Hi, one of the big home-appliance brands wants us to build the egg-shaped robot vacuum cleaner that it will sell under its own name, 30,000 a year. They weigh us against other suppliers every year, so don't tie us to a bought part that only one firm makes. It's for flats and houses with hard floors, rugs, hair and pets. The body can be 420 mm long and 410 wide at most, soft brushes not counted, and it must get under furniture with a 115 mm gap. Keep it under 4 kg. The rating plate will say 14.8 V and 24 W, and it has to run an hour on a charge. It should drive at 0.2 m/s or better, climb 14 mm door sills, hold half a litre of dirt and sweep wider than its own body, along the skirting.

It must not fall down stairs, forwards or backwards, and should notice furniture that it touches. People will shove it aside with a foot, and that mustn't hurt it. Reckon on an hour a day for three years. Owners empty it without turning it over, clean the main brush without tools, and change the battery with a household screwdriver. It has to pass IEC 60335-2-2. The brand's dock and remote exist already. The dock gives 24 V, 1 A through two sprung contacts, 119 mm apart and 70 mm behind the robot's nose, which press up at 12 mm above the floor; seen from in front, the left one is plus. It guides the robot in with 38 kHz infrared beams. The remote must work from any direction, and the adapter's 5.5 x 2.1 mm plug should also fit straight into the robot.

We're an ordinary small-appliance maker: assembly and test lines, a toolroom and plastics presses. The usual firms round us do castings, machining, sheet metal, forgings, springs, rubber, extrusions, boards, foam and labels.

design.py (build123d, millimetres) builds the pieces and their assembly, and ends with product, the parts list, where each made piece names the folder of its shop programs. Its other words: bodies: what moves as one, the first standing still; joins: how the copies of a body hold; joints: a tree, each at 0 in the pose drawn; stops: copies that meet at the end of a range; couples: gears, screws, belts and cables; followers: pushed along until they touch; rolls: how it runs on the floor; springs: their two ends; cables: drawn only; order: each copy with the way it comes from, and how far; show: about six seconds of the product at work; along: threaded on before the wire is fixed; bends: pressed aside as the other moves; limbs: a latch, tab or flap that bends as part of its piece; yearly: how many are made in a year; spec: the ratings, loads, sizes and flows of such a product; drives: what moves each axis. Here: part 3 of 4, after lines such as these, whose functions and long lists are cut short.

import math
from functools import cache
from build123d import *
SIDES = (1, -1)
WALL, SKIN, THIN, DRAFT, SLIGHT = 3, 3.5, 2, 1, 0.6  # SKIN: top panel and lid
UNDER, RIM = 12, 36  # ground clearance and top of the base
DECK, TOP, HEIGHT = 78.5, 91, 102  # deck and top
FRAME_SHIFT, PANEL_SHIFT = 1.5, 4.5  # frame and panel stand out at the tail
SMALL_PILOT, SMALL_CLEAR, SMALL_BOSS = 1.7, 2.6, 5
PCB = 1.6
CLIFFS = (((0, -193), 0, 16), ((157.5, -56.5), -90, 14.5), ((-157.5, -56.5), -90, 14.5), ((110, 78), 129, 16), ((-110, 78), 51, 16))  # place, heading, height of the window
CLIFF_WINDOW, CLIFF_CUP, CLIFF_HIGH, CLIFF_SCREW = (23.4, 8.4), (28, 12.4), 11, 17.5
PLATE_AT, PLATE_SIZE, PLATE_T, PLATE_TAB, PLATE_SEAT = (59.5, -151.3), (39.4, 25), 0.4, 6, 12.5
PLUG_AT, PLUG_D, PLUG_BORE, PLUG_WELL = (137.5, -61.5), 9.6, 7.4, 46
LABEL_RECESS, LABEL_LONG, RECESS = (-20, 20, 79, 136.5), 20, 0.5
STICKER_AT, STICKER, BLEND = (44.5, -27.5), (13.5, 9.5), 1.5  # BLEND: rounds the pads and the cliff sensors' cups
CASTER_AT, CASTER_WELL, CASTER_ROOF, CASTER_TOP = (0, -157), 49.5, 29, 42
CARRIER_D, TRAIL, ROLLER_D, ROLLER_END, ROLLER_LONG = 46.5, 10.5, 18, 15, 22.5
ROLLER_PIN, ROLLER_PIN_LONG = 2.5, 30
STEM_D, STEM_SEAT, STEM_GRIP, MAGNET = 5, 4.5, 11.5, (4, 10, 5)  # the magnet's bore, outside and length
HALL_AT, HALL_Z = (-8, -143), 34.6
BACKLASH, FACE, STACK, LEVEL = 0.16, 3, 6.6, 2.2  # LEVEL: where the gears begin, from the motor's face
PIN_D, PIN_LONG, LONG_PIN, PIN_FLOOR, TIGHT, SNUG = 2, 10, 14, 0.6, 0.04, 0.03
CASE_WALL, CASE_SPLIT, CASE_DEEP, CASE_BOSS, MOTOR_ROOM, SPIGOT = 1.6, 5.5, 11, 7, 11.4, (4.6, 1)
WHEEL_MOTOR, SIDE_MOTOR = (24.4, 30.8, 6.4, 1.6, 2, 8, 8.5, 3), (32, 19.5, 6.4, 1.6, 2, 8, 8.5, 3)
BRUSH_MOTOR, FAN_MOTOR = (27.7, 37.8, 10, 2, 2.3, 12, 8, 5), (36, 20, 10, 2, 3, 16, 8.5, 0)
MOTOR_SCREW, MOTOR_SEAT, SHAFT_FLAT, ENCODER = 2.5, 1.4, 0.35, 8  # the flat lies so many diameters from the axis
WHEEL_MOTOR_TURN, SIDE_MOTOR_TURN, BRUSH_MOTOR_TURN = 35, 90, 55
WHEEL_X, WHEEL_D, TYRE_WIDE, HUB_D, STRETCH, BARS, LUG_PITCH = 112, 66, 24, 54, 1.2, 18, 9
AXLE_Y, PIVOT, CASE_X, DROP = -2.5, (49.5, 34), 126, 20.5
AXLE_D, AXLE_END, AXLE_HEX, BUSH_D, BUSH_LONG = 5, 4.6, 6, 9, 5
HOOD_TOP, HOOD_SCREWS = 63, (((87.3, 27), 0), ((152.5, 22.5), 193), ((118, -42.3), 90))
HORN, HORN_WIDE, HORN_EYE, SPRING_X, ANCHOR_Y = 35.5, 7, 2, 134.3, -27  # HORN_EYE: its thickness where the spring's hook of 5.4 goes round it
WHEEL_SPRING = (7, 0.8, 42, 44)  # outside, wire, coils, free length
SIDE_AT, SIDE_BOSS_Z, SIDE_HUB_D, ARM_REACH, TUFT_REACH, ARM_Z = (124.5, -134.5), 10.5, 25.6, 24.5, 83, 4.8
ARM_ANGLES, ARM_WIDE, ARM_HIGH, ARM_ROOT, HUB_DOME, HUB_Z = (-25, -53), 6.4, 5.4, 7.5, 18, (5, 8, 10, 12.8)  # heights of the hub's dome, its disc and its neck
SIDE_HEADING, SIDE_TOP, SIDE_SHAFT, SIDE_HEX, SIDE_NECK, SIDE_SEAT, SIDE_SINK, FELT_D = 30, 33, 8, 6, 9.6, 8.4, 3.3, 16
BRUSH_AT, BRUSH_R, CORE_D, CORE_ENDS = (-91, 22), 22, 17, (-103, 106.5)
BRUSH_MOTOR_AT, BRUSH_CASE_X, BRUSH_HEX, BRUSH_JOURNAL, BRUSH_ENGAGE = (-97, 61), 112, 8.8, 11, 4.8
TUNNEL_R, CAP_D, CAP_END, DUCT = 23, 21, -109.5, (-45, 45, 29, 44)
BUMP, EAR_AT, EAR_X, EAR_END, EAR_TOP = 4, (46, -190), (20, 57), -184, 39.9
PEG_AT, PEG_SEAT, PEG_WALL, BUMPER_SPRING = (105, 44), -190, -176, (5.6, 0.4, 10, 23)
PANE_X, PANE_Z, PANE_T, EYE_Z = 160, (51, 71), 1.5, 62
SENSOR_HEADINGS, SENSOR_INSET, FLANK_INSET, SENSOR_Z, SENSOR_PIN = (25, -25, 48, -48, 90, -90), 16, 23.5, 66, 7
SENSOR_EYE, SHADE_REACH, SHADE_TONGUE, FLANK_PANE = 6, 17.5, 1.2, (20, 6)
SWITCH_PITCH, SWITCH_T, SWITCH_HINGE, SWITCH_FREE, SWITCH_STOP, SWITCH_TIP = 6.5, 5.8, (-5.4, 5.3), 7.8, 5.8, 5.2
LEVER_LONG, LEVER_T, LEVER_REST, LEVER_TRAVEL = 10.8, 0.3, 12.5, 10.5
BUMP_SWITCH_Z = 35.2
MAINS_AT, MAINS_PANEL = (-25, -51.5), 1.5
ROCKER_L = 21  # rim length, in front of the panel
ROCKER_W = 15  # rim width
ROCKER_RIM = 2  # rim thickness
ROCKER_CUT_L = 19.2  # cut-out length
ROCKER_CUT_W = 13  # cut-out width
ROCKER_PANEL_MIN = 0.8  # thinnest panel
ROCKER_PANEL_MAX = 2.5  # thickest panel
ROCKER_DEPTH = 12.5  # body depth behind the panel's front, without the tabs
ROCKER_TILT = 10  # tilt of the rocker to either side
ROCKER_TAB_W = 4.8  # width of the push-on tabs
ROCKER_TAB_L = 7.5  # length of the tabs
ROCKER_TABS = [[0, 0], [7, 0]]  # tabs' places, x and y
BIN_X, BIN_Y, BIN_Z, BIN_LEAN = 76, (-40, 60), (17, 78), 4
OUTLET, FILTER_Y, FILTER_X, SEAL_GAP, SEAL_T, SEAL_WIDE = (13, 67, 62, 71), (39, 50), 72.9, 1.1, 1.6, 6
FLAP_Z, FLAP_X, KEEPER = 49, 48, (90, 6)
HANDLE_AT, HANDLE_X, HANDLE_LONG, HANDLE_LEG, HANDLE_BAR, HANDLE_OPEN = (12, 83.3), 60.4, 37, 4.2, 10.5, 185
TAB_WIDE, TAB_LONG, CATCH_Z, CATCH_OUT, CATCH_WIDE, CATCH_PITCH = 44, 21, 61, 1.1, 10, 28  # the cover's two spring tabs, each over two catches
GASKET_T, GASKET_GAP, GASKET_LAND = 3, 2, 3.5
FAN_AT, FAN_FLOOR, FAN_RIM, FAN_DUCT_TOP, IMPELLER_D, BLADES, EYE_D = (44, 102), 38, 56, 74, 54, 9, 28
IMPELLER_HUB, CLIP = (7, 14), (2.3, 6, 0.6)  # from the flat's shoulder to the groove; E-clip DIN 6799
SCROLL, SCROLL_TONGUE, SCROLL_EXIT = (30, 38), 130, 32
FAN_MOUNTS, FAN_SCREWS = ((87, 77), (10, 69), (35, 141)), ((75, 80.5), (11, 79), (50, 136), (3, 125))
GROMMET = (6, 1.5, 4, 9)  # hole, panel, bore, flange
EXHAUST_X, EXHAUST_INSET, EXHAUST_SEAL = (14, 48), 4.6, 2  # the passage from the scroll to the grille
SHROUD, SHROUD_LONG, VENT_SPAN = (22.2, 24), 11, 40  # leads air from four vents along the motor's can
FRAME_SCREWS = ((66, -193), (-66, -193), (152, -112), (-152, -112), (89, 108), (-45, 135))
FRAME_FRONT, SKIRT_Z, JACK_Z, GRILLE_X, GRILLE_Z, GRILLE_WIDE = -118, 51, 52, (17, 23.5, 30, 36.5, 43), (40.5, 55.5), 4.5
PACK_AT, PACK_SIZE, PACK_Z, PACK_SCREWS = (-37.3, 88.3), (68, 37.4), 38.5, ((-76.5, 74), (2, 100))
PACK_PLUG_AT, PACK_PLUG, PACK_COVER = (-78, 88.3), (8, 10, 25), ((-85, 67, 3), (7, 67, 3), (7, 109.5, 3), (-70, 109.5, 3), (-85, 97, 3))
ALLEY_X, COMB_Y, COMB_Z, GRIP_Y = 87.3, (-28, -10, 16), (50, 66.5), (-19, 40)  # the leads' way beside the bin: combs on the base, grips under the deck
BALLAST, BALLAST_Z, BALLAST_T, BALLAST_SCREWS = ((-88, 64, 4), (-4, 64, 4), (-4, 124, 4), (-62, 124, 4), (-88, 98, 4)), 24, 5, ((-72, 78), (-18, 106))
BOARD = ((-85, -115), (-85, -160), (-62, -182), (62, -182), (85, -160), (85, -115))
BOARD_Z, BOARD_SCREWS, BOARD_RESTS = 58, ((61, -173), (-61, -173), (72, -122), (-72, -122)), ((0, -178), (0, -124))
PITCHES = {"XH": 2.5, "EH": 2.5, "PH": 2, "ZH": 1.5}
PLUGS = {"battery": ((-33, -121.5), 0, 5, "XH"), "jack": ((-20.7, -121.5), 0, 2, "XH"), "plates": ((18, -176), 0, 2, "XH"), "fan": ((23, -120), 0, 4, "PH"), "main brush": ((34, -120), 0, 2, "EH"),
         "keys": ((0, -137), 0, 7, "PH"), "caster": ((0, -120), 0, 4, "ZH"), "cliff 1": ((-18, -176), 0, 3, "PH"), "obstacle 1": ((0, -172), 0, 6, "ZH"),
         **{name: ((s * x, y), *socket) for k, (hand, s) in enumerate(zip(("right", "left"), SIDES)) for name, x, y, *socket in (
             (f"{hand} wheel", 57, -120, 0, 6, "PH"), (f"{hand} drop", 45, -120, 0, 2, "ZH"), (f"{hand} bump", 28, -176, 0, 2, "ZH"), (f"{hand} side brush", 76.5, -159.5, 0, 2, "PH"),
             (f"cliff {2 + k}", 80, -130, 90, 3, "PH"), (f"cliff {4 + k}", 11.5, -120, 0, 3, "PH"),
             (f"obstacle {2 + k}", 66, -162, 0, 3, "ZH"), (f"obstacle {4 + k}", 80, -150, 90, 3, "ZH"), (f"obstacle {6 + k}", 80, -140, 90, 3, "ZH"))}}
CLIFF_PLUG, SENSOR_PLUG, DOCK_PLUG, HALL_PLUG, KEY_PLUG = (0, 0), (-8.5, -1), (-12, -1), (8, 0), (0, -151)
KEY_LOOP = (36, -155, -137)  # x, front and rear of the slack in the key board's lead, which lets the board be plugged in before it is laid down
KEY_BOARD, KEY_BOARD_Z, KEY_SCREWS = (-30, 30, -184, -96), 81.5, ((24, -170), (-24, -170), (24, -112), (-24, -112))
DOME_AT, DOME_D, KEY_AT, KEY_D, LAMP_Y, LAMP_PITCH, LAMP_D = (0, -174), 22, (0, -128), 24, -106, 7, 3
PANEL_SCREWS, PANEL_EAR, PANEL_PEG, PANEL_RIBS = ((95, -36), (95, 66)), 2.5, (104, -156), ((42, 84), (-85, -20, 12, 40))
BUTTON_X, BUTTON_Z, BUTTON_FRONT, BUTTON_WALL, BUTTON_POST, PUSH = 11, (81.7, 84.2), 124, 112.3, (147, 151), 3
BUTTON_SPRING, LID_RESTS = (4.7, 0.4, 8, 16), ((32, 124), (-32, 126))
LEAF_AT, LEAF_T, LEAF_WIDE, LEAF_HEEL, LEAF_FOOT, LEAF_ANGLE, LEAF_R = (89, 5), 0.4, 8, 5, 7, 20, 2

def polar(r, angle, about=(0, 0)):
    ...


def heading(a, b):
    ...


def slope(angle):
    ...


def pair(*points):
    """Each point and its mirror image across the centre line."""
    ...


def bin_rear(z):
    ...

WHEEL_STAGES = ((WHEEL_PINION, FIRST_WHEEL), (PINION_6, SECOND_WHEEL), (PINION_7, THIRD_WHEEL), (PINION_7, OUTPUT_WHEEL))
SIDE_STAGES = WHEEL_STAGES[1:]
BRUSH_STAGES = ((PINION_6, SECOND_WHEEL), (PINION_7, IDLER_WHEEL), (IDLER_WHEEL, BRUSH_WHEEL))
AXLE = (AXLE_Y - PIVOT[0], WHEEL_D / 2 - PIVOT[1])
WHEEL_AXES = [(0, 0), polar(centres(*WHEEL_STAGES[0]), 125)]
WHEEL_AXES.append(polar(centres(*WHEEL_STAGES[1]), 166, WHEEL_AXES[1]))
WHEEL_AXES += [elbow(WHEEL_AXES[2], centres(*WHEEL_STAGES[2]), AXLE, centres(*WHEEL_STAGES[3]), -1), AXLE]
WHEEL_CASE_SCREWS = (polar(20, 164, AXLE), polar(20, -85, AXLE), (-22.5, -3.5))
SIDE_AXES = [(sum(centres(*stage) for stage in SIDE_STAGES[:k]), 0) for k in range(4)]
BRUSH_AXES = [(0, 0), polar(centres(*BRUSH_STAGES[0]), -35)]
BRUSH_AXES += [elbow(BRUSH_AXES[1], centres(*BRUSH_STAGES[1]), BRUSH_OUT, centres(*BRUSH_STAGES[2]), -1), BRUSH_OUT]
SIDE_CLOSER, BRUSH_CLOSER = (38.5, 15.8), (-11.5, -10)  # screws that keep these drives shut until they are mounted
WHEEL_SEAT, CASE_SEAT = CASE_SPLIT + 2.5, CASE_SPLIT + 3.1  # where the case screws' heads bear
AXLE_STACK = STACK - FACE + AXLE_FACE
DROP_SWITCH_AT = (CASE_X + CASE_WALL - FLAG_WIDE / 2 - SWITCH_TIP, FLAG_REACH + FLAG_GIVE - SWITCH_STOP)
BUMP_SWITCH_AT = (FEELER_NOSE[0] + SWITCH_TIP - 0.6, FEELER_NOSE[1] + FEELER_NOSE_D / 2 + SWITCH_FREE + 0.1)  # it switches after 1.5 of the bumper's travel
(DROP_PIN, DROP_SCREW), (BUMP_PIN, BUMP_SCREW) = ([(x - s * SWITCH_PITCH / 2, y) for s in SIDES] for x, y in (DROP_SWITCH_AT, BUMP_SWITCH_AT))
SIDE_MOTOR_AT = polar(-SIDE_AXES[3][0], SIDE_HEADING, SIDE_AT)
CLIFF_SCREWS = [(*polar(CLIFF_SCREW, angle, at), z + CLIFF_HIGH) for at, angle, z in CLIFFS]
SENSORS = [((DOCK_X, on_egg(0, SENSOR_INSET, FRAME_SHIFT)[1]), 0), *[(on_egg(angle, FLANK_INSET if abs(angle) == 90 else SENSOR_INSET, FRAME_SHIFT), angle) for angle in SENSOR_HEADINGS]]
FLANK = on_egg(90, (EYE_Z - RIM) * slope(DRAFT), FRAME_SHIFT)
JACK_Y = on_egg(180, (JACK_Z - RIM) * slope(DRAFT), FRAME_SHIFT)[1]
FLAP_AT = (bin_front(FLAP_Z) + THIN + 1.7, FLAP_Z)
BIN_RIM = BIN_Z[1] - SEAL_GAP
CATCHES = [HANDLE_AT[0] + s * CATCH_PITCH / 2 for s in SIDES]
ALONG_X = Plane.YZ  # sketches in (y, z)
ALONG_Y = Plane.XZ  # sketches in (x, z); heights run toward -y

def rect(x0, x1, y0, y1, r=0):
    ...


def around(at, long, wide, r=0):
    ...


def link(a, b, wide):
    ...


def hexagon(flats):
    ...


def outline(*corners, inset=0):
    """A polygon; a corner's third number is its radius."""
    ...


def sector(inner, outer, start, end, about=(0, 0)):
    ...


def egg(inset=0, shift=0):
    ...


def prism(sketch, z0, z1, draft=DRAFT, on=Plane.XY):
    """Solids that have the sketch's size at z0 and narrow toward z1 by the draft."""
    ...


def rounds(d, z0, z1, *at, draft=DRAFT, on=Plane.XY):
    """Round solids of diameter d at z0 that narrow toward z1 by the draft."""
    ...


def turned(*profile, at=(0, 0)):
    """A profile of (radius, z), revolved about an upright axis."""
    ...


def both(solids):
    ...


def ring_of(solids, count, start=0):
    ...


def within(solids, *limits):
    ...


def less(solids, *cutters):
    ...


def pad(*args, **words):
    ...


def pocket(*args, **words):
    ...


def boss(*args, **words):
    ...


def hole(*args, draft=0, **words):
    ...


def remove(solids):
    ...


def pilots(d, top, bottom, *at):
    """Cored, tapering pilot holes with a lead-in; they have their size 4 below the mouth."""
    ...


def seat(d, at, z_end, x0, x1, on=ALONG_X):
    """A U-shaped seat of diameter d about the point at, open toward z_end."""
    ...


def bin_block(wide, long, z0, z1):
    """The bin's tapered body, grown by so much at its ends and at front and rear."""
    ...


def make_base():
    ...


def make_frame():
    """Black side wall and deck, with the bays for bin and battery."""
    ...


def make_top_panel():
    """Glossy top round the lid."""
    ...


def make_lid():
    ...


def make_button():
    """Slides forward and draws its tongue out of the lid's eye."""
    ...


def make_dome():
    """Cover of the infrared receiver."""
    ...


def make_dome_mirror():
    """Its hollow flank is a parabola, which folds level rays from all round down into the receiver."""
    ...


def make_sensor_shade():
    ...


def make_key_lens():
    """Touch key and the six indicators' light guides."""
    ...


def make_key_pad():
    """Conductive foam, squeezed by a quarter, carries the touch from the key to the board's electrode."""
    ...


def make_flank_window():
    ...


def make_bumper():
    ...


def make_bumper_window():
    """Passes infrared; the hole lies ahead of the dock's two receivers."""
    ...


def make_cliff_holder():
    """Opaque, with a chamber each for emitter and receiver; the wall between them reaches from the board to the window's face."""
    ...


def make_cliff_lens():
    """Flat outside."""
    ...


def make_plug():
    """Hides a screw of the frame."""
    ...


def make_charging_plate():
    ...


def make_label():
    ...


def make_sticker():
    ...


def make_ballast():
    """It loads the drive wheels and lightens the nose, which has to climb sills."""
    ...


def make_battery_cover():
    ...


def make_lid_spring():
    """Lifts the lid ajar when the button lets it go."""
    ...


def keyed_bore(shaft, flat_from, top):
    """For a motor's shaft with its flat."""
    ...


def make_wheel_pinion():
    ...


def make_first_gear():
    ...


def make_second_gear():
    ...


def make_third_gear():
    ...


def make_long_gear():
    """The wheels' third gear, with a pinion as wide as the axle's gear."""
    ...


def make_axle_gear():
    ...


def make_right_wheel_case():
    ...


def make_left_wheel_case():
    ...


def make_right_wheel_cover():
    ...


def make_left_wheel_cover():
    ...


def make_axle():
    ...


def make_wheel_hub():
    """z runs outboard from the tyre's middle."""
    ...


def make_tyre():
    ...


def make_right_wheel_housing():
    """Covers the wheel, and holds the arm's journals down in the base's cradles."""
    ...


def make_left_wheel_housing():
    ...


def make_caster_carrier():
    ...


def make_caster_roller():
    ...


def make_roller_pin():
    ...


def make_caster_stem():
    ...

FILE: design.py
# Bin


def gasket(window):
    x0, x1, z0, z1 = window
    with BuildPart() as foam:
        pad(around((0, 0), x1 - x0 + 2 * GASKET_LAND, z1 - z0 + 2 * GASKET_LAND, 5), 0, GASKET_T, 0)
        pocket(around((0, 0), x1 - x0, z1 - z0, 2), 0, GASKET_T, 0)
    return foam.part


@cache
def make_inlet_gasket():
    return gasket(DUCT)


@cache
def make_outlet_gasket():
    return gasket(OUTLET)


def bin_ports():
    return prism(rect(*DUCT, 3), -BIN_Y[0] - 7, 100, 0, ALONG_Y), prism(rect(*OUTLET, 2), -BIN_Y[1] + 5, -120, 0, ALONG_Y)


@cache
def make_bin():
    low, top = BIN_Z
    catch = outline((BIN_X - 1, CATCH_Z), (BIN_X + CATCH_OUT, CATCH_Z), (BIN_X + CATCH_OUT, CATCH_Z + 0.6), (BIN_X + 0.15, CATCH_Z + 3), (BIN_X, BIN_RIM), (BIN_X - 1, BIN_RIM))
    with BuildPart() as box:
        add(bin_block(0, 0, low, BIN_RIM))
        remove(bin_block(-THIN, -THIN, low + THIN, top + 1))
        guides = [s for y in (FILTER_Y[0] - 1.15, FILTER_Y[1] + 1.15) for s in prism(rect(FILTER_X - 2.5, BIN_X, y - 1, y + 1), low + 1, top - 4, 0.5)]
        cradle = less(prism(rect(FLAP_X - 1.1, FLAP_X + 1.1, BIN_Y[0], FLAP_AT[0] + 4.4), low + 1, FLAP_Z + 3, 0.5), *seat(3.3, FLAP_AT, FLAP_Z + 4, 40, 60))
        add(both(within([*guides, *cradle], *bin_block(-1, -1, low, top))))
        pad(rect(-FILTER_X + 1, FILTER_X - 1, FILTER_Y[1] + 0.15, FILTER_Y[1] + 1.75), low + 1, low + 5)
        add(both(within(prism(catch, -100, 100, 0, ALONG_Y), *[s for y in CATCHES for s in prism(around((BIN_X, y), 6, CATCH_WIDE), CATCH_Z, top, 0.5)])))
        for port in bin_ports():
            remove(port)
    return box.part


def cover_ports():
    """The windows of the right snap tab, and the hole for the handle's pin."""
    windows = [s for y in CATCHES for s in prism(around((y, CATCH_Z + 1.7), CATCH_WIDE + 0.6, 3.5), BIN_X - 1, 130, 0, ALONG_X)]
    return [*windows, *rounds(PIN_D - SNUG, HANDLE_X - 1, 130, HANDLE_AT, draft=0, on=ALONG_X)]


def tab_span(x0, x1, low):
    return prism(rect(x0, x1, HANDLE_AT[0] - TAB_WIDE / 2, HANDLE_AT[0] + TAB_WIDE / 2), BIN_Z[1], low, 0.5)


@cache
def make_rim_seal():
    """Foam tape under the cover, which the bin's rim squeezes by a third."""
    with BuildPart() as seal:
        pad(rect(-BIN_X, BIN_X, *BIN_Y, 5), BIN_Z[1] - SEAL_T, BIN_Z[1], 0)
        pocket(rect(THIN - BIN_X, BIN_X - THIN, BIN_Y[0] + THIN, BIN_Y[1] - THIN, 3), BIN_Z[1] - SEAL_T, BIN_Z[1], 0)
    return seal.part


@cache
def make_bin_cover():
    z, (front, rear), (y, axis) = BIN_Z[1], BIN_Y, HANDLE_AT
    knee = z - TAB_LONG  # below it the tab turns out, as a lip for a finger
    tab = outline((BIN_X + 0.2, z), (BIN_X + 0.4, knee), (BIN_X + 2.3, knee - 4), (BIN_X + 3.6, knee - 3.4), (BIN_X + 2, knee + 0.4), (BIN_X + 1.8, z))
    with BuildPart() as cover:
        pad(rect(-BIN_X - 1.8, BIN_X + 1.8, front, rear, 5), z, z + THIN, 0)
        add([s for at in (front + THIN + 1.1, rear - THIN - 1.1) for s in prism(around((0, at), 2 * BIN_X - 16, 1.6), z, z - 3)])
        add(both(within(prism(tab, -100, 100, 0, ALONG_Y), *tab_span(BIN_X - 2, BIN_X + 6, knee - 5))))
        add([s for at in (FILTER_Y[0] - 3.5, FILTER_Y[1] + 3) for s in prism(around((0, at), 2 * BIN_X - 16, 1.6), z, z - 5)])  # ribs keep it flat on the filter's seal
        add(both(within(seat(7, HANDLE_AT, z + 1, HANDLE_X - 1, HANDLE_X + 6), *prism(rect(HANDLE_X, HANDLE_X + 4, y - 9, y + 9), z + 1, axis + 5))))
        remove(both(cover_ports()))
    return cover.part


def handle_bores():
    return both(rounds(PIN_D + 0.2, HANDLE_X - 6, 120, draft=0, on=ALONG_X))


@cache
def make_bin_handle():
    """The origin lies on its hinge."""
    x, thick = HANDLE_X - 0.7, HANDLE_AT[1] - BIN_Z[1] - THIN
    inner, bar = x - HANDLE_LEG, HANDLE_BAR - HANDLE_LONG
    with BuildPart() as handle:
        pad(outline((x, 0), (x, -HANDLE_LONG, 10), (-x, -HANDLE_LONG, 10), (-x, 0), (-inner, 0), (-inner, bar, 9), (inner, bar, 9), (inner, 0)), 0, -thick)
        add(both(rounds(5.6, inner - 0.4, x + 0.4, draft=0, on=ALONG_X)))
        remove(handle_bores())
    return handle.part


@cache
def make_bin_flap():
    """Hangs over the inlet; the origin lies on its hinge, and -z is toward the wall."""
    with BuildPart() as flap:
        pad(rect(-FLAP_X + 1.4, FLAP_X - 1.4, DUCT[2] - 2 - FLAP_Z, 0), 0, -1.5, 0)
        boss(3, -FLAP_X - 2, FLAP_X + 2, draft=0, on=ALONG_X)
    return flap.part


@cache
def make_flap_keeper():
    """Cemented to the bin's wall over the flap's hinge, which then stays in when the bin is tipped out."""
    with BuildPart() as strip:
        pad(around((0, 0), *KEEPER, 1), 0, THIN, 0)
    return strip.part


def filter_plan(inset):
    return around((0, 0), 2 * (FILTER_X - SEAL_GAP - inset), BIN_Z[1] - BIN_Z[0] - THIN - 2 * (SEAL_GAP + inset))


def filter_block(grow):
    """Follows the bin's tapering ends."""
    x, half, _ = filter_plan(-grow).bounding_box().max
    top = x + 2 * half * slope(DRAFT)
    return prism(outline((x, -half), (top, half), (-top, half), (-x, -half)), FILTER_Y[1] - FILTER_Y[0], 0, 0.5)


@cache
def make_filter_frame():
    """z = 0 is the side of the dirt."""
    with BuildPart() as frame:
        add(filter_block(0))
        pocket(filter_plan(1.7), FILTER_Y[1] - FILTER_Y[0], 1.5, 0.5)
        remove([s for k in (-1, 0, 1) for way in SIDES for s in prism(around((k * 46.6, way * 13.2), 43.6, 23.6, 1.5), -1, 2, 0)])
    return frame.part


@cache
def make_filter_seal():
    """Foam tape round the frame, so that no air passes it by."""
    with BuildPart() as seal:
        add(within(filter_block(SEAL_T), *prism(filter_plan(-5), 2.5, 2.5 + SEAL_WIDE, 0)))
        remove(filter_block(0))
    return seal.part


@cache
def make_filter_mesh():
    with BuildPart() as mesh:
        pad(filter_plan(2.1), 0, 0.3, 0)
    return mesh.part


@cache
def make_filter_pleats():
    wide, high = filter_plan(1.95).bounding_box().size.X, filter_plan(1.95).bounding_box().size.Y
    folds = [(wide * (k / 40 - 0.5), 7.4 * (k % 2)) for k in range(41)]
    with BuildPart() as pleats:
        pad(outline(*folds, *[(x, z + 1.2) for x, z in folds[::-1]]), -high / 2, high / 2, 0, ALONG_Y)
    return pleats.part


# Fan


def scroll_plan(grow, past):
    """The spiral widens clockwise from the tongue, and leaves toward the tail."""
    spiral = lambda k: polar(SCROLL[0] + grow + (SCROLL[1] - SCROLL[0]) * k / 8, SCROLL_TONGUE - (SCROLL_TONGUE + 180) * k / 8, FAN_AT)
    tongue = (polar(SCROLL[0], SCROLL_TONGUE, FAN_AT)[0] + grow, spiral(0)[1] + grow * 0.7)
    exit_y = FAN_AT[1] + SCROLL_EXIT + past
    with BuildSketch() as plan:
        with BuildLine():
            for k in range(0, 8, 2):
                ThreePointArc(spiral(k) if k else tongue, spiral(k + 1), spiral(k + 2))
            Polyline(spiral(8), (spiral(8)[0], exit_y), (tongue[0], exit_y), tongue)
        make_face()
    return plan.sketch


def exhaust_plan(grow):
    """Carries the air on from the scroll's mouth, round its rear to the grille. Grown, it ends on the seal at the frame's wall."""
    mouth, (left, right), y = FAN_AT[0] - SCROLL[1] - grow, EXHAUST_X, FAN_AT[1] + SCROLL_EXIT
    with BuildSketch() as plan:
        add(outline((mouth, y - 4 - grow), (right + grow, y - 4 - grow), (right + grow, y + 22), (left - grow, y + 22), (left - grow, y + 14), (mouth, y + 2)))
        if grow:
            add(egg(EXHAUST_INSET, FRAME_SHIFT), mode=Mode.INTERSECT)
        else:
            add(scroll_plan(THIN + 0.2, 0), mode=Mode.SUBTRACT)
    return plan.sketch


@cache
def make_exhaust_seal():
    """Foam tape inside the frame's wall, round the grille; the exhaust's end squeezes it by a quarter."""
    (left, right), inside = EXHAUST_X, WALL - slope(DRAFT)
    lining = less(prism(egg(inside, FRAME_SHIFT), RIM - 1, DECK), *prism(egg(inside + EXHAUST_SEAL, FRAME_SHIFT), RIM - 1, DECK))
    with BuildPart() as seal:
        add(within(lining, *prism(rect(left - 3.5, right + 3.5, FAN_FLOOR - 1.5, FAN_RIM + 3.5), -120, -170, 0, ALONG_Y)))
        pocket(rect(left, right, FAN_FLOOR + 2, FAN_RIM), -120, -170, 0, ALONG_Y)
    return seal.part


@cache
def make_fan_scroll():
    with BuildPart() as scroll:
        pad(scroll_plan(THIN + 0.2, 0), FAN_FLOOR, FAN_RIM, 0.5)
        pad(exhaust_plan(THIN + 0.2), FAN_FLOOR, FAN_RIM, 0.5)
        pocket(exhaust_plan(0), FAN_RIM, FAN_FLOOR + GROMMET[1], 0.5)
        boss(SMALL_BOSS + 0.4, FAN_FLOOR, FAN_RIM, *FAN_SCREWS, draft=0.5)
        add([s for at in FAN_MOUNTS[:2] for s in prism(link(at, polar(12, heading(at, FAN_AT), at), 10.5), FAN_FLOOR, FAN_FLOOR + GROMMET[1], 0)])
        boss(2 * SHROUD[1], FAN_FLOOR, FAN_FLOOR - SHROUD_LONG, FAN_AT)
        hole(2 * SHROUD[0], FAN_FLOOR, FAN_FLOOR - SHROUD_LONG, FAN_AT, draft=-DRAFT)
        remove([s.moved(Pos(*FAN_AT)) for s in ring_of(prism(sector(FAN_MOTOR[0] / 2 + 0.8, SHROUD[0] - 0.4, 0, VENT_SPAN), FAN_FLOOR - 1, FAN_FLOOR + 3, 0), 4, 25)])
        pocket(scroll_plan(0, 2), FAN_RIM, FAN_FLOOR + CASE_WALL, 0.5)
        hole(2 * MOTOR_ROOM, FAN_FLOOR + MOTOR_SEAT, FAN_FLOOR + 2, FAN_AT)
        hole(GROMMET[0], FAN_FLOOR, FAN_FLOOR + 2, *FAN_MOUNTS)
        hole(FAN_MOTOR[2] + 0.1, FAN_FLOOR, FAN_FLOOR + 2, FAN_AT)
        hole(MOTOR_SCREW + 0.3, FAN_FLOOR, FAN_FLOOR + 2, *[polar(s * FAN_MOTOR[6], 0, FAN_AT) for s in SIDES])
        remove(pilots(SMALL_PILOT, FAN_RIM, FAN_FLOOR + 2, *FAN_SCREWS))
    return scroll.part

def duct_plan(inset):
    """From the bin's outlet to the fan's eye."""
    (x, y), r, front = FAN_AT, EYE_D / 2 + 4.5 - inset, bin_rear(FAN_RIM) + GASKET_GAP + 1.4 * inset
    left, right, wide, narrow = OUTLET[0] - 4 + inset, OUTLET[1] + 4 - inset, 70 - inset / 3, y - 14 - inset / 3
    return outline((left, front), (right, front), (right, wide), (x + r, narrow), (x + r, y + r, r - 0.5), (x - r, y + r, r - 0.5), (x - r, narrow), (left, wide))


@cache
def make_fan_cover():
    with BuildPart() as cover:
        pad(scroll_plan(THIN, 0), FAN_RIM, FAN_RIM + THIN, 0)
        pad(duct_plan(0), FAN_RIM, FAN_RIM + THIN, 0)
        pad(exhaust_plan(THIN + 0.2), FAN_RIM, FAN_RIM + THIN, 0)
        boss(SMALL_BOSS + 1.4, FAN_RIM, FAN_RIM + THIN, *FAN_SCREWS, draft=0)
        add(less(prism(duct_plan(THIN + 0.2), FAN_RIM + THIN, FAN_RIM + THIN + 1.2, 0), *prism(duct_plan(THIN + 1.4), FAN_RIM, FAN_RIM + 5, 0)))  # locates the duct
        hole(EYE_D, FAN_RIM - 1, FAN_RIM + 3, FAN_AT)
        hole(SMALL_CLEAR, FAN_RIM, FAN_RIM + THIN, *FAN_SCREWS)
    return cover.part


def duct_mouth():
    return prism(rect(*OUTLET, 2), -BIN_Y[1] - 7, -10, 0, ALONG_Y)


@cache
def make_fan_duct():
    low, top = FAN_RIM + THIN, FAN_DUCT_TOP + 1
    lean = outline((bin_rear(low) + GASKET_GAP, low), (bin_rear(top) + GASKET_GAP, top), (140, top), (140, low))
    with BuildPart() as duct:
        pad(duct_plan(0), low, top)
        add(prism(lean, 0, 90, 0, ALONG_X), mode=Mode.INTERSECT)
        pocket(duct_plan(THIN), low, top - THIN)
        remove(duct_mouth())
    return duct.part


@cache
def make_impeller():
    """Backward-curved blades for clockwise running; z = 0 is the motor's face."""
    r, low, top = IMPELLER_D / 2, CASE_WALL + 1, FAN_RIM - FAN_FLOOR - 0.8
    spine = [polar(*p) for p in ((14, 0), (20.5, 17), (r - 0.8, 36))]
    with BuildSketch() as blade:
        with BuildLine():
            ThreePointArc(*spine)
        trace(line_width=1.6)
    with BuildPart() as impeller:
        add(turned((r, low), (r, low + 1.5), (13.6, low + 1.5), (12, low + 3.3), (4, low + 6), (3.4, IMPELLER_HUB[1]), (0, IMPELLER_HUB[1]),
                   (0, low + 2), (3.4, low + 2), (3.5, low + 4.4), (11.3, low + 1.9), (13, low)))
        add(ring_of(prism(blade.sketch, low + 1, top), BLADES))
        remove(keyed_bore(FAN_MOTOR[4], IMPELLER_HUB[0], top))
    return impeller.part


# Circuit boards, bare
CLIFF_BOARD, SENSOR_BOARD, DOCK_BOARD, HALL_BOARD = (-12.5, 21.5, -5.5, 5.5), (-14, 10, -5.5, 8), (-28, 10, -5.5, 8), (-4, 20, -5, 5)


def bare_board(plan, *holes):
    with BuildPart() as board:
        pad(plan, 0, PCB, 0)
        for d, places in holes:
            hole(d, 0, PCB, *places)
    return board.part


@cache
def make_main_board():
    return bare_board(outline(*BOARD), (3.2, BOARD_SCREWS))


@cache
def make_key_board():
    return bare_board(rect(*KEY_BOARD), (2.4, KEY_SCREWS))


@cache
def make_cliff_board():
    return bare_board(rect(*CLIFF_BOARD), (2.4, [(CLIFF_SCREW, 0)]))


@cache
def make_obstacle_board():
    """It looks toward +y."""
    return bare_board(rect(*SENSOR_BOARD), (2.4, [(0, 0)]), (2.1, [(SENSOR_PIN, 0)]))


@cache
def make_dock_board():
    """The middle obstacle sensor, with the dock's two receivers beside it."""
    return bare_board(rect(*DOCK_BOARD), (2.4, [(0, 0)]), (2.1, [(SENSOR_PIN, 0)]))


@cache
def make_hall_board():
    return bare_board(rect(*HALL_BOARD), (2.4, [(0, 0)]))


# Bought parts


def pan_head(d, head, high, shank):
    with BuildPart() as screw:
        add(turned(*shank, (d / 2, 0), (head / 2, 0), (head / 2, high / 2), (head / 3, high), (0, high)))
        remove(ring_of(prism(around((0, 0), head / 2, d / 5), high + 0.1, high / 2, 5), 2, 0) + ring_of(prism(around((0, 0), head / 2, d / 5), high + 0.1, high / 2, 5), 1, 90))
    return screw.part


@cache
def make_tapping(d, long):
    return pan_head(d, 1.9 * d, 0.83 * d, ((0, -long), (0.1 * d, -long), (d / 2, 0.8 * d - long)))


@cache
def make_motor_screw():
    return pan_head(MOTOR_SCREW, 5, 2.1, ((0, -4), (0.95, -4), (MOTOR_SCREW / 2, -3.7)))


@cache
def make_dowel(d, long):
    with BuildPart() as pin:
        boss(d, 0, long, draft=0)
        chamfer(pin.edges().filter_by(GeomType.CIRCLE), d / 10)
    return pin.part


@cache
def make_grooved_pin():
    with BuildPart() as pin:
        add(turned((0, -8), (0.76, -8), (PIN_D / 2, -7.4), (PIN_D / 2, 0), (1.75, 0), (1.4, 1.2, 0.9), (0, 1.2)))
    return pin.part


@cache
def make_ring(bore, outside, long, edge=0):
    with BuildPart() as ring:
        boss(outside, 0, long, draft=0)
        hole(bore, 0, long)
        if edge:
            chamfer(ring.edges().filter_by(GeomType.CIRCLE), edge)
    return ring.part


@cache
def make_clip():
    with BuildPart() as clip:
        add(make_ring(*CLIP))
        pocket(rect(0, CLIP[1], -1.08, 1.08), 0, CLIP[2], 0)
    return clip.part


def coil(spring, long):
    return make_ring(spring[0] - 2 * spring[1], spring[0], long)


WHEEL_SPRING_LONG, BUMPER_SPRING_LONG, BUTTON_SPRING_LONG = PIVOT[0] - HORN_WIDE / 2 - ANCHOR_Y, PEG_WALL - PEG_SEAT, BUTTON_FRONT - BUTTON_WALL - 0.1


def make_wheel_spring():
    return coil(WHEEL_SPRING, WHEEL_SPRING_LONG)


def make_bumper_spring():
    return coil(BUMPER_SPRING, BUMPER_SPRING_LONG)


def make_button_spring():
    return coil(BUTTON_SPRING, BUTTON_SPRING_LONG)


@cache
def make_motor(motor):
    """The can lies at -z from its face; its screws lie along x."""
    d, long, boss_d, boss_high, shaft, _, screws, tabs = motor
    with BuildPart() as can:
        add(turned((0, boss_high), (boss_d / 2, boss_high), (boss_d / 2, 0), (d / 2, 0, 0.9), (d / 2, 4 - long),
                   (d / 2 - 0.5, 4 - long), (d / 2 - 0.5, -long), (4, -long), (4, -long - 1.5), (0, -long - 1.5)))
        if motor is FAN_MOTOR:  # socket of the built-in driver
            pad(around((d / 2, 0), 6, 10), 6 - long, 1 - long, 0)
        else:
            add([s for way in SIDES for s in prism(around((way * d / 3, 0), 0.4, 2.4), -long, -long - tabs, 0)])
        if motor is WHEEL_MOTOR:  # Hall encoder: board, and the cap over its magnet disc
            add([*rounds(d - 2, -long - tabs, -long - tabs - 1.2, draft=0), *rounds(14, -long - tabs - 1, -long - ENCODER, draft=0)])
        hole(shaft + 0.04, -4, 3)
        hole(MOTOR_SCREW, -3, 0, (screws, 0), (-screws, 0))
    return can.part


@cache
def make_motor_shaft(motor):
    with BuildPart() as shaft:
        boss(motor[4], -3.9, motor[5], draft=0)
        chamfer(shaft.edges().group_by(Axis.Z)[-1], 0.2)
        pocket(rect(SHAFT_FLAT * motor[4], 3, -3, 3), IMPELLER_HUB[0] if motor is FAN_MOTOR else LEVEL, 20, 0)
        if motor is FAN_MOTOR:
            remove([make_ring(CLIP[0], CLIP[1], CLIP[2] + 0.05).moved(Pos(0, 0, IMPELLER_HUB[1]))])
    return shaft.part


@cache
def make_switch_case():
    """Lies on z = 0, with its lever at +y and its terminals at -y."""
    with BuildPart() as case:
        pad(rect(-6.4, 6.4, -1.5, 5), 0, SWITCH_T, 0)
        add([s for x in (-5.08, 0, 5.08) for s in prism(rect(x - 0.25, x + 0.25, -5, -1), SWITCH_T / 2 - 0.6, SWITCH_T / 2 + 0.6, 0)])
        hole(2, 0, SWITCH_T, (SWITCH_PITCH / 2, 0), (-SWITCH_PITCH / 2, 0))
        boss(1.4, 0, SWITCH_T, SWITCH_HINGE, draft=0)
        hole(1.5, SWITCH_T / 2 - 1.7, SWITCH_T / 2 + 1.7, SWITCH_HINGE)
        hole(0.66, 0, SWITCH_T, SWITCH_HINGE)
        pocket(rect(-2.75, -0.25, 2.2, 5.1), SWITCH_T / 2 - 0.85, SWITCH_T / 2 + 0.85, 0)
    return case.part


@cache
def make_switch_lever():
    low, high = SWITCH_T / 2 - 1.6, SWITCH_T / 2 + 1.6
    with BuildPart() as lever:
        add([*rounds(1.2, low, high, SWITCH_HINGE, draft=0), *rounds(0.6, 0.1, SWITCH_T - 0.1, SWITCH_HINGE, draft=0)])
        add([s.moved(Pos(*SWITCH_HINGE) * Rot(0, 0, LEVER_REST)) for s in prism(rect(0, LEVER_LONG, -LEVER_T / 2, LEVER_T / 2), low, high, 0)])
        boss(1.6, -4, -6.1, (-1.5, SWITCH_T / 2), draft=0, on=ALONG_Y)
    return lever.part


def make_rocker_housing():
    with BuildPart() as housing:
        with Locations((0, 0, ROCKER_RIM / 2)):
            Box(ROCKER_L, ROCKER_W, ROCKER_RIM)
        fillet(housing.edges().filter_by(Axis.Z), 1)
        chamfer(housing.faces().sort_by(Axis.Z)[-1].edges(), 0.5)
        with Locations((0, 0, -ROCKER_DEPTH / 2)):
            Box(ROCKER_CUT_L - 0.3, ROCKER_CUT_W - 0.3, ROCKER_DEPTH)
        with BuildSketch(Plane.XZ):  # snap wedges at both ends; their slopes take every panel thickness
            end = ROCKER_CUT_L / 2 - 0.2
            Polygon((end, -ROCKER_PANEL_MIN), (end + 0.75, -ROCKER_PANEL_MAX - 0.4), (end, -ROCKER_DEPTH * 0.65), align=None)
            mirror(about=Plane.YZ)
        extrude(amount=ROCKER_CUT_W * 0.22, both=True)
        with Locations((0, 0, -2.5 - ROCKER_L / 10)):  # well for the rocker
            Box(ROCKER_CUT_L - 2.3, ROCKER_CUT_W - 1.7, ROCKER_L, align=(Align.CENTER, Align.CENTER, Align.MIN), mode=Mode.SUBTRACT)
        with Locations(Location((0, 0, ROCKER_RIM / 2), (90, 0, 0))):
            Cylinder(0.65, ROCKER_CUT_W - 0.8, mode=Mode.SUBTRACT)  # the rocker's pivots snap in here
        with Locations(*[(x, y, -ROCKER_DEPTH - ROCKER_TAB_L / 2) for x, y in ROCKER_TABS]):
            Box(0.8, ROCKER_TAB_W, ROCKER_TAB_L)
        with Locations(*[Location((x, y, -ROCKER_DEPTH - ROCKER_TAB_L * 0.6), (0, 90, 0)) for x, y in ROCKER_TABS]):
            Cylinder(ROCKER_TAB_W / 7, 2, mode=Mode.SUBTRACT)
    return housing.part


def make_rocker_rocker():
    r, slope = ROCKER_CUT_L / 2 - 1.3, math.tan(math.radians(ROCKER_TILT))
    top = ROCKER_RIM / 2 + 0.3  # height of the V's bottom above the pivot
    with BuildPart() as level:
        with BuildSketch(Plane.XZ):
            Circle(r)
            Polygon((0, top), (r, top + r * slope), (r, -2), (-r, -2), (-r, top + r * slope), align=None, mode=Mode.INTERSECT)
        extrude(amount=ROCKER_CUT_W / 2 - 1, both=True)
        with Locations(Location((0, 0, 0), (90, 0, 0))):
            Cylinder(0.6, ROCKER_CUT_W - 0.9)
        with BuildSketch(Plane(Location((0.55 * r, 0, top + 0.55 * r * slope), (0, -ROCKER_TILT, 0)))):
            Rectangle(r * 0.4, 0.6)  # I: on
        extrude(amount=-0.2, mode=Mode.SUBTRACT)
        with BuildSketch(Plane(Location((-0.55 * r, 0, top + 0.55 * r * slope), (0, ROCKER_TILT, 0)))):
            Circle(r * 0.2)  # O: off
            Circle(r * 0.2 - 0.5, mode=Mode.SUBTRACT)
        extrude(amount=-0.2, mode=Mode.SUBTRACT)
    with BuildPart() as rocker:
        with Locations(Location((0, 0, ROCKER_RIM / 2), (0, -ROCKER_TILT, 0))):
            add(level.part)
    return rocker.part


@cache
def make_grommet():
    hole_d, panel, bore, flange = GROMMET
    with BuildPart() as grommet:
        add(turned((bore / 2, -1.5), (flange / 2, -1.5, 0.6), (flange / 2, 0), (hole_d / 2, 0), (hole_d / 2, panel), (flange / 2, panel), (flange / 2, panel + 1.5, 0.6), (bore / 2, panel + 1.5)))
    return grommet.part


@cache
def make_battery():
    """Four 18650 cells in a sleeve, along x."""
    long, wide = PACK_SIZE
    with BuildPart() as pack:
        pad(around((0, wide / 2), wide, wide, wide / 4), -long / 2, long / 2, 0, ALONG_X)
    return pack.part


@cache
def make_battery_plug():
    """Plug and socket, mated."""
    with BuildPart() as plug:
        pad(around((0, 0), *PACK_PLUG[:2], 1), 0, PACK_PLUG[2], 0)
    return plug.part


@cache
def make_jack():
    """Takes the 5.5 x 2.1 barrel plug of the 24 V adapter."""
    with BuildPart() as jack:
        add(turned((0, -13), (3.25, -13), (3.25, -8), (4, -8), (4, 0), (5, 0), (5, 2), (2.85, 2), (2.85, -7), (1, -7), (1, 1), (0, 1)))
    return jack.part


@cache
def make_jack_nut():
    with BuildPart() as nut:
        pad(hexagon(13), 0, 4, 0)
        hole(8, 0, 4)
    return nut.part


# Places

FLIP = Rot(180, 0, 0)
UP, DOWN, RIGHT, LEFT, REAR, FRONT = (0, 0, 1), (0, 0, -1), (1, 0, 0), (-1, 0, 0), (0, 1, 0), (0, -1, 0)


def facing(at, z_dir, x_dir=REAR):
    return Location(Plane(at, x_dir=x_dir, z_dir=z_dir))


def standing(z, *at):
    return [Pos(*p, z) for p in at]


class Train:
    """A motor and its gears in their case. A left-hand case has its gears on the other side."""

    def __init__(self, name, on, place, hand, axes, stages, motor, screw_angle, out_turn=0):
        self.name, self.on, self.place, self.hand, self.axes, self.stages = name, on, place, hand, axes, stages
        self.motor = self.at((0, 0), 0, screw_angle)
        self.motor_screws = [self.motor * Pos(s * motor[6], 0, MOTOR_SEAT) for s in SIDES]
        self.pins = [self.at(p, PIN_FLOOR) for p in axes[1:-1]]
        self.out = tuple(round(c) for c in Plane(self.motor).z_dir)
        self.back = tuple(-c for c in self.out)
        self.turns = [out_turn]  # each gear has a tooth in a gap of the next
        for a, b, (small, large) in zip(axes[-2::-1], axes[::-1], stages[::-1]):
            line = heading(b, a)
            self.turns.insert(0, line + 180 + 180 / small[0] - (self.turns[0] - line) * large[0] / small[0])

    def at(self, point, z=0, turn=0):
        return self.place * Pos(*point) * Rot(0, 0, turn) * Rot(90 - 90 * self.hand, 0, 0) * Pos(0, 0, z)

    def gear(self, k, z=LEVEL):
        return self.at(self.axes[k], z, self.turns[k])

    def flipped(self, k):
        return self.gear(k, LEVEL + STACK) * FLIP


HANDS = ("right", "left")
WHEELS = [Train(f"{hand} wheel", f"{hand} arm", facing((s * CASE_X, *PIVOT), RIGHT), s, WHEEL_AXES, WHEEL_STAGES, WHEEL_MOTOR, WHEEL_MOTOR_TURN) for hand, s in zip(HANDS, SIDES)]
SWEEPERS = [Train(f"{hand} side brush", "body", facing((*at, SIDE_TOP), DOWN, polar(1, line)), 1, SIDE_AXES, SIDE_STAGES, SIDE_MOTOR, SIDE_MOTOR_TURN, line - arm)
            for hand, at, line, arm in zip(HANDS, pair(SIDE_MOTOR_AT), (SIDE_HEADING, 180 - SIDE_HEADING), ARM_ANGLES)]
BRUSH = Train("main brush", "body", facing((BRUSH_CASE_X, *BRUSH_MOTOR_AT), RIGHT), 1, BRUSH_AXES, BRUSH_STAGES, BRUSH_MOTOR, BRUSH_MOTOR_TURN)
TRAINS = [*WHEELS, *SWEEPERS, BRUSH]
SIDE_HUBS = [Pos(*at) * Rot(0, 0, arm) for at, arm in zip(pair(SIDE_AT), ARM_ANGLES)]
FAN = Pos(*FAN_AT, FAN_FLOOR)
ROLLER = facing((CASTER_AT[0], CASTER_AT[1] + TRAIL, ROLLER_D / 2), RIGHT)
CAP = facing((CAP_END, *BRUSH_AT), RIGHT)
CLIFF_PLACES = [Pos(*at, z) * Rot(0, 0, angle) for at, angle, z in CLIFFS]
SENSOR_PLACES = [Pos(*at, SENSOR_Z) * Rot(0, 0, angle) * FLIP for at, angle in SENSORS]
LYING_OVER = Pos(0, 0, SWITCH_T) * Rot(0, 180, 0)  # a switch on its other side is its own mirror image
SWITCHES = [Pos(*at, z) * Rot(0, 0, turn) * side for z, place, turn in ((HOOD_TOP, DROP_SWITCH_AT, 0), (BUMP_SWITCH_Z, BUMP_SWITCH_AT, 180)) for at, side in zip(pair(place), (Location(), LYING_OVER))]
MAINS = Pos(*MAINS_AT, DECK) * Rot(0, 0, 180)
MAINS_TERMINALS = [(MAINS * Pos(*at, -ROCKER_DEPTH - 5)).position for at in ROCKER_TABS]
TO_BIN = [(0, s * math.cos(math.radians(BIN_LEAN)), math.sin(math.radians(BIN_LEAN))) for s in SIDES]
INLET_Z, OUTLET_X, OUTLET_Z = sum(DUCT[2:]) / 2, sum(OUTLET[:2]) / 2, sum(OUTLET[2:]) / 2
FILTER = facing((0, FILTER_Y[0], (BIN_Z[0] + THIN + BIN_Z[1]) / 2), REAR, LEFT)
KEEPER_Z = FLAP_Z + 2 + KEEPER[1] / 2
POWER, SIGNAL = 1.4, 1  # diameters of the leads
POLES = {"fan": (4, 3), "caster": (1, 3), "right wheel": (6, 5), "left wheel": (6, 5), "main brush": (2, 1), "right side brush": (2, 1)}  # pins of the live and the black lead, if not the first and the last
SPRING_Z, BUTTON_AXIS, MOUNT_TOP = PIVOT[1] + HORN, sum(BUTTON_Z) / 2, FAN_FLOOR + 2.7


def copy(name, *numbers):
    return [f"{name}-{k}" for k in numbers or (1,)]


def copies(name, count, start=1):
    return copy(name, *range(start, start + count))


def made(name, material, finish, **words):
    return {name: {"folder": name.lower().replace(" ", "_"), "material": material, "finish": finish, **words}}


def bought(name, what, **words):
    return {name: {"bought": what, **words}}


def motor_unit(name, what, motor, grams):
    threads = [{"male": False, "d": MOTOR_SCREW, "pitch": 0.45, "from": [s * motor[6], 0, 0], "to": [s * motor[6], 0, -3]} for s in SIDES]
    shaft = bought(f"{name} shaft", what, material="steel", finish="steel", grams=round(0.006 * motor[4] ** 2 * (motor[5] + 4), 1))
    return bought(name, what, material="steel", finish="zinc steel", grams=grams, threads=threads) | shaft


def hinge(name, on, at, axis, moves=None, **words):
    return {"name": name, "type": "hinge", "on": on, "moves": moves or name, "at": list(at), "axis": list(axis), **words}


def slide(name, on, at, axis, travel, **words):
    return hinge(name, on, at, axis, range=[0, travel], **words) | {"type": "slide"}


def put(names, way=UP, travel=30, **words):
    return {"put": [names] if isinstance(names, str) else names, "from": list(way), "travel": travel, **words}


def group(name, first, *steps):
    return {"group": name, "steps": [{"put": [first]}, *steps]}


def lead(d, colour, plug, pin, *corners, on="body"):
    """A wire that drops onto this pin of a socket of the main board."""
    at, row, pins, series = PLUGS[plug]
    along = (pin - (pins + 1) / 2) * PITCHES[series]
    return wire(d, colour, *corners, *[(*polar(along, row, at), BOARD_Z + z) for z in (12.5, 5)], on=on)


def wire(d, colour, *corners, on="body"):
    """It runs by its corners, in bends of 5.5."""
    points = [Vector(p) for p in corners]
    ways = [(b - a).normalized() for a, b in zip(points, points[1:])]
    through = [(points[0], ways[0])]
    for corner, before, after in zip(points[1:], ways, ways[1:]):
        reach = 5.5 * slope(before.get_angle(after) / 2)
        through += [(corner - before * reach, before), (corner + after * reach, after)]
    through.append((points[-1], ways[-1]))
    return {"d": d, "finish": f"{colour} plastic", "through": [[on if k == 0 else "body", [round(c, 1) for c in p], [round(c, 2) for c in way]] for k, (p, way) in enumerate(through)]}


def leads(d, colour, plug, terminals, half, *corners, on="body"):
    """The live and the black lead of a part, from terminals so far to either side of this place. Its signal cores run with them, and are not drawn."""
    live, black = POLES.get(plug, (1, PLUGS[plug][2]))
    return [lead(d, shade, plug, pin, (terminals * Pos(s * half, 0, 0)).position, *[Vector(c) + Vector(s, s, s) / 2 for c in corners], on=on)
            for s, shade, pin in ((-1, colour, live), (1, "black", black))]


def motor_leads(train, motor, *corners):
    return leads(POWER, "red", train.name, train.motor * Pos(0, 0, 0.4 - motor[1] - motor[7]), motor[0] / 3, *corners)


def alley(s, z, plug):
    """From the rear, in the combs or grips between the bin's bay and a wheel housing, and over the brush housing."""
    return (s * ALLEY_X, -48, z), (PLUGS[plug][0][0], -84, BOARD_Z + 12.5)


def pack_lead(s):
    """From the battery's plug, through the well's floor and up to the grips."""
    x, y = PACK_PLUG_AT[0], PACK_PLUG_AT[1] + 1.5 * s
    return (x, y, PACK_Z + 0.5), (x, y, 32.4), (-92 + s / 2, y - 2, 32.4), (s / 2 - ALLEY_X, 68, 69 + s / 2)


def key_lead(colour, pin, s):
    """Pin for pin, in a loop over the main board. The key board's socket hangs under it, and so has pin 1 at +x."""
    (x, front, rear), at, z = KEY_LOOP, (KEY_PLUG[0] + 6 * s, KEY_PLUG[1]), BOARD_Z + 12.5
    return lead(SIGNAL, colour, "keys", pin, (*at, KEY_BOARD_Z - 3.5), (*at, z), (x - s, front + 2 * s, z), (x - s, rear - 2 * s, z))


def sensor_leads(k, *corners, plug=SENSOR_PLUG, half=2):
    mouth = SENSOR_PLACES[k - 1] * Pos(plug[0], -3, PCB + 2.4)
    return leads(SIGNAL, "white", f"obstacle {k}", mouth, half, (mouth * Pos(0, -6, 0)).position, *corners)


def cliff_leads(k, z, *corners):
    socket = CLIFF_PLACES[k - 1] * Pos(*CLIFF_PLUG, CLIFF_HIGH + PCB + 3.5)
    return leads(SIGNAL, "white", f"cliff {k}", socket, 2, (socket.position.X, socket.position.Y, z), *corners)


# Each train's motor, and its gears from the pinion to the output
TRAIN_COPIES = [*[("Wheel motor", k, [f"Wheel pinion-{k}", f"First gear-{k}", f"Second gear-{k}", f"Long gear-{k}", f"Axle gear-{k}"]) for k in (1, 2)],
                *[("Side brush motor", k, [f"Side pinion-{k}", f"Second gear-{k + 2}", f"Third gear-{k}", f"Side shaft gear-{k}"]) for k in (1, 2)],
                ("Main brush motor", 1, ["Brush pinion-1", "Second gear-5", "Idler gear-1", "Brush drive gear-1"])]
MOTOR_SCREWS = "Motor screw, nylon patch"
BODIES, JOINTS, COUPLES, JOINS, BUILD = {}, [], [], [], {}
for n, (train, (motor, k, gears)) in enumerate(zip(TRAINS, TRAIN_COPIES)):
    names = [f"{train.name} rotor", *[f"{train.name} gear {i}" for i in range(1, len(gears) - 1)], train.name]
    pins = copies("Gear pin", 2, 2 * n + 1) + [f"Long pin-{k}"] * (train in WHEELS)
    case = ["Right wheel case-1", "Left wheel case-1", "Side gear case-1", "Side gear case-2", "Brush gear case-1"][n]
    BODIES |= {name: [gear] for name, gear in zip(names, gears)}
    BODIES[names[0]].append(f"{motor} shaft-{k}")
    JOINTS += [hinge(name, train.on, train.gear(i).position, Plane(train.place).z_dir) for i, name in enumerate(names)]
    COUPLES += [{"follows": names[i], "drive": names[i + 1], "ratio": -large[0] / small[0], "between": gears[i:i + 2]} for i, (small, large) in enumerate(train.stages)][::-1]
    JOINS += [[gears[0], f"{motor} shaft-{k}", "press"], *[[pin, case, "press"] for pin in pins]]
    BUILD[train.name] = [case, put([f"{motor}-{k}", f"{motor} shaft-{k}"], train.back, 50), put(copies(MOTOR_SCREWS, 2, 2 * n + 1), train.out), put(gears[0], train.out),
                         put(pins, train.out), *[put(gear, train.out, 40) for gear in gears[1::2]]]
    if train in WHEELS:
        BODIES[train.on] = [case, f"{motor}-{k}", *copies(MOTOR_SCREWS, 2, 2 * n + 1), *pins]


if __name__ == "__main__":
    screw, long_screw, small_screw, long_small_screw = make_tapping(2.9, 9.5), make_tapping(2.9, 13), make_tapping(2.2, 6.5), make_tapping(2.2, 13)
    middle_small_screw = make_tapping(2.2, 9.5)
    large_washer, axle_bush = make_ring(3.2, 9, 0.8), make_ring(AXLE_D, BUSH_D, BUSH_LONG, 0.3)
    assembly = Compound(children=[
        Location() * make_base(),  # Base-1
        Location() * make_frame(),  # Frame-1
        Location() * make_top_panel(),  # Top panel-1
        *[place * screw for place in standing(DECK + PANEL_EAR, *pair(*PANEL_SCREWS))],  # Top panel screw
        Location() * make_lid(),  # Lid-1
        Location() * make_button(),  # Release button-1
        facing((0, BUTTON_WALL + 0.05, BUTTON_AXIS), REAR, RIGHT) * make_button_spring(),  # Button spring-1
        Pos(*LEAF_AT, DECK) * Rot(0, 0, -90) * make_lid_spring(),  # Lid spring-1
        Pos(*LEAF_AT, DECK + LEAF_T) * small_screw,  # Lid spring screw-1
        Pos(*DOME_AT) * make_dome(),  # Receiver dome-1
        Pos(*DOME_AT) * make_dome_mirror(),  # Dome mirror-1
        MAINS * make_rocker_housing(),  # Main switch-1
        MAINS * Pos(0, 0, ROCKER_RIM / 2) * Rot(0, 2 * ROCKER_TILT, 0) * Pos(0, 0, -ROCKER_RIM / 2) * make_rocker_rocker(),  # Main switch rocker-1
        Location() * make_key_lens(),  # Key lens-1
        Pos(*KEY_AT, KEY_BOARD_Z + PCB) * make_key_pad(),  # Key pad-1
        *[facing((s * (FLANK[0] - WALL - 0.38), FLANK[1], EYE_Z), (s, 0, 0)) * make_flank_window() for s in SIDES],  # Flank window
        *[place * screw for place in [*standing(RIM + WALL, *FRAME_SCREWS), *[p * FLIP for p in standing(PLUG_WELL - WALL, *pair(PLUG_AT))]]],  # Frame screw
        *[place * make_plug() for place in standing(UNDER, *pair(PLUG_AT))],  # Screw plug
        *[place * make_charging_plate() for place in standing(PLATE_SEAT, *pair(PLATE_AT))],  # Charging plate
        Pos(0, LABEL_RECESS[3] - LABEL_LONG / 2 - 0.5, UNDER + RECESS - 0.2) * make_label(),  # Rating label-1
        Pos(*STICKER_AT, UNDER - 0.2) * make_sticker(),  # Inspection sticker-1
        Pos(0, 0, BALLAST_Z) * make_ballast(),  # Ballast plate-1
        *[place * large_washer for place in standing(BALLAST_Z + BALLAST_T, *BALLAST_SCREWS)],  # Ballast washer
        *[place * long_screw for place in standing(BALLAST_Z + BALLAST_T + 0.8, *BALLAST_SCREWS)],  # Ballast screw
        Pos(*PACK_AT, PACK_Z) * make_battery(),  # Battery-1
        Pos(*PACK_PLUG_AT, PACK_Z) * make_battery_plug(),  # Battery plug-1
        Location() * make_battery_cover(),  # Battery cover-1
        *[place * screw for place in standing(DECK + WALL, *PACK_SCREWS)],  # Battery cover screw
        facing((0, JACK_Y + 0.1, JACK_Z), REAR, UP) * make_jack(),  # Charging jack-1
        facing((0, JACK_Y - WALL - 0.4, JACK_Z), FRONT, UP) * make_jack_nut(),  # Jack nut-1
        Location() * make_bumper(),  # Bumper-1
        Location() * make_bumper_window(),  # Bumper window-1
        *[facing((s * PEG_AT[0], PEG_SEAT, PEG_AT[1]), REAR, RIGHT) * make_bumper_spring() for s in SIDES],  # Bumper spring
        *[place * large_washer for place in standing(EAR_TOP, *pair(EAR_AT))],  # Bumper washer
        *[place * screw for place in standing(EAR_TOP + 0.8, *pair(EAR_AT))],  # Bumper screw
        *[place * make_switch_case() for place in SWITCHES],  # Microswitch
        *[place * make_switch_lever() for place in SWITCHES],  # Microswitch lever
        *[place * make_tapping(1.9, 13) for z, at in ((HOOD_TOP, DROP_SCREW), (BUMP_SWITCH_Z, BUMP_SCREW)) for place in standing(z + SWITCH_T, *pair(at))],  # Switch screw
        Pos(0, 0, BOARD_Z) * make_main_board(),  # Main board-1
        *[place * screw for place in standing(BOARD_Z + PCB, *BOARD_SCREWS)],  # Main board screw
        Pos(0, 0, KEY_BOARD_Z) * make_key_board(),  # Key board-1
        *[place * small_screw for place in standing(KEY_BOARD_Z + PCB, *KEY_SCREWS)],  # Key board screw
        *[place * make_cliff_holder() for place in CLIFF_PLACES],  # Cliff holder
        *[place * Rot(0, 0, turn) * make_cliff_lens() for place in CLIFF_PLACES for turn in (0, 180)],  # Cliff lens
        *[place * Pos(0, 0, CLIFF_HIGH) * make_cliff_board() for place in CLIFF_PLACES],  # Cliff sensor board
        *[Pos(x, y, z + PCB) * small_screw for x, y, z in CLIFF_SCREWS],  # Cliff board screw
        SENSOR_PLACES[0] * make_dock_board(),  # Dock sensor board-1
        *[place * make_obstacle_board() for place in SENSOR_PLACES[1:]],  # Obstacle sensor board
        *[place * make_sensor_shade() for place in SENSOR_PLACES],  # Sensor shade
        *[place * Pos(0, 0, PCB + SHADE_TONGUE) * middle_small_screw for place in SENSOR_PLACES],  # Obstacle board screw
        Pos(*HALL_AT, HALL_Z) * make_hall_board(),  # Caster sensor board-1
        Pos(*HALL_AT, HALL_Z + PCB) * small_screw,  # Caster board screw-1
        Pos(*CASTER_AT) * make_caster_carrier(),  # Caster carrier-1
        Pos(*CASTER_AT, CASTER_ROOF - 1) * make_caster_stem(),  # Caster stem-1
        Pos(*CASTER_AT, CASTER_ROOF - 1) * make_ring(5.3, 10, 1),  # Caster washer-1
        ROLLER * make_caster_roller(),  # Caster roller-1
        ROLLER * FLIP * Pos(0, 0, -ROLLER_PIN_LONG / 2) * make_roller_pin(),  # Roller pin-1
        ROLLER * Pos(0, 0, ROLLER_LONG / 2 - MAGNET[2] - 0.2) * make_ring(*MAGNET, 0.2),  # Roller magnet-1
        WHEELS[0].place * make_right_wheel_case(),  # Right wheel case-1
        WHEELS[1].place * make_left_wheel_case(),  # Left wheel case-1
        WHEELS[0].place * make_right_wheel_cover(),  # Right wheel cover-1
        WHEELS[1].place * make_left_wheel_cover(),  # Left wheel cover-1
        *[t.at(p, WHEEL_SEAT) * small_screw for t in WHEELS for p in WHEEL_CASE_SCREWS],  # Wheel cover screw
        *[t.motor * make_motor(WHEEL_MOTOR) for t in WHEELS],  # Wheel motor
        *[t.gear(0, 0) * make_motor_shaft(WHEEL_MOTOR) for t in WHEELS],  # Wheel motor shaft
        *[t.gear(0) * make_wheel_pinion() for t in WHEELS],  # Wheel pinion

        *[t.gear(1) * make_first_gear() for t in WHEELS],  # First gear
        *[place * make_second_gear() for place in [*[t.flipped(2) for t in WHEELS], *[t.gear(1) for t in (*SWEEPERS, BRUSH)]]],  # Second gear
        *[t.flipped(2) * make_third_gear() for t in SWEEPERS],  # Third gear
        *[t.gear(3) * make_long_gear() for t in WHEELS],  # Long gear
        *[t.gear(4) * make_axle_gear() for t in WHEELS],  # Axle gear
        *[t.gear(4, 0) * make_axle() for t in WHEELS],  # Axle
        *[t.at(AXLE, z) * axle_bush for t in WHEELS for z in (LEVEL - 0.1 - BUSH_LONG, LEVEL + AXLE_STACK + 0.2)],  # Axle bush
        *[t.at(AXLE, WHEEL_X - CASE_X) * make_wheel_hub() for t in WHEELS],  # Wheel hub
        *[t.at(AXLE, WHEEL_X - CASE_X) * make_tyre() for t in WHEELS],  # Tyre
        *[place * make_dowel(PIN_D, PIN_LONG) for t in TRAINS for place in t.pins[:2]],  # Gear pin
        *[t.pins[2] * make_dowel(PIN_D, LONG_PIN) for t in WHEELS],  # Long pin
        *[t.at(p, CASE_SEAT) * small_screw for t, p in zip((*SWEEPERS, BRUSH), (SIDE_CLOSER, SIDE_CLOSER, BRUSH_CLOSER))],  # Gear case screw
        *[place * make_motor_screw() for place in [*[p for t in TRAINS for p in t.motor_screws], *[FAN * Pos(s * FAN_MOTOR[6], 0, MOTOR_SEAT) for s in SIDES]]],  # Motor screw, nylon patch
        Location() * make_right_wheel_housing(),  # Right wheel housing-1
        Location() * make_left_wheel_housing(),  # Left wheel housing-1
        *[place * screw for place in standing(PIVOT[1] + WALL, *pair(*[at for at, _ in HOOD_SCREWS]))],  # Wheel housing screw
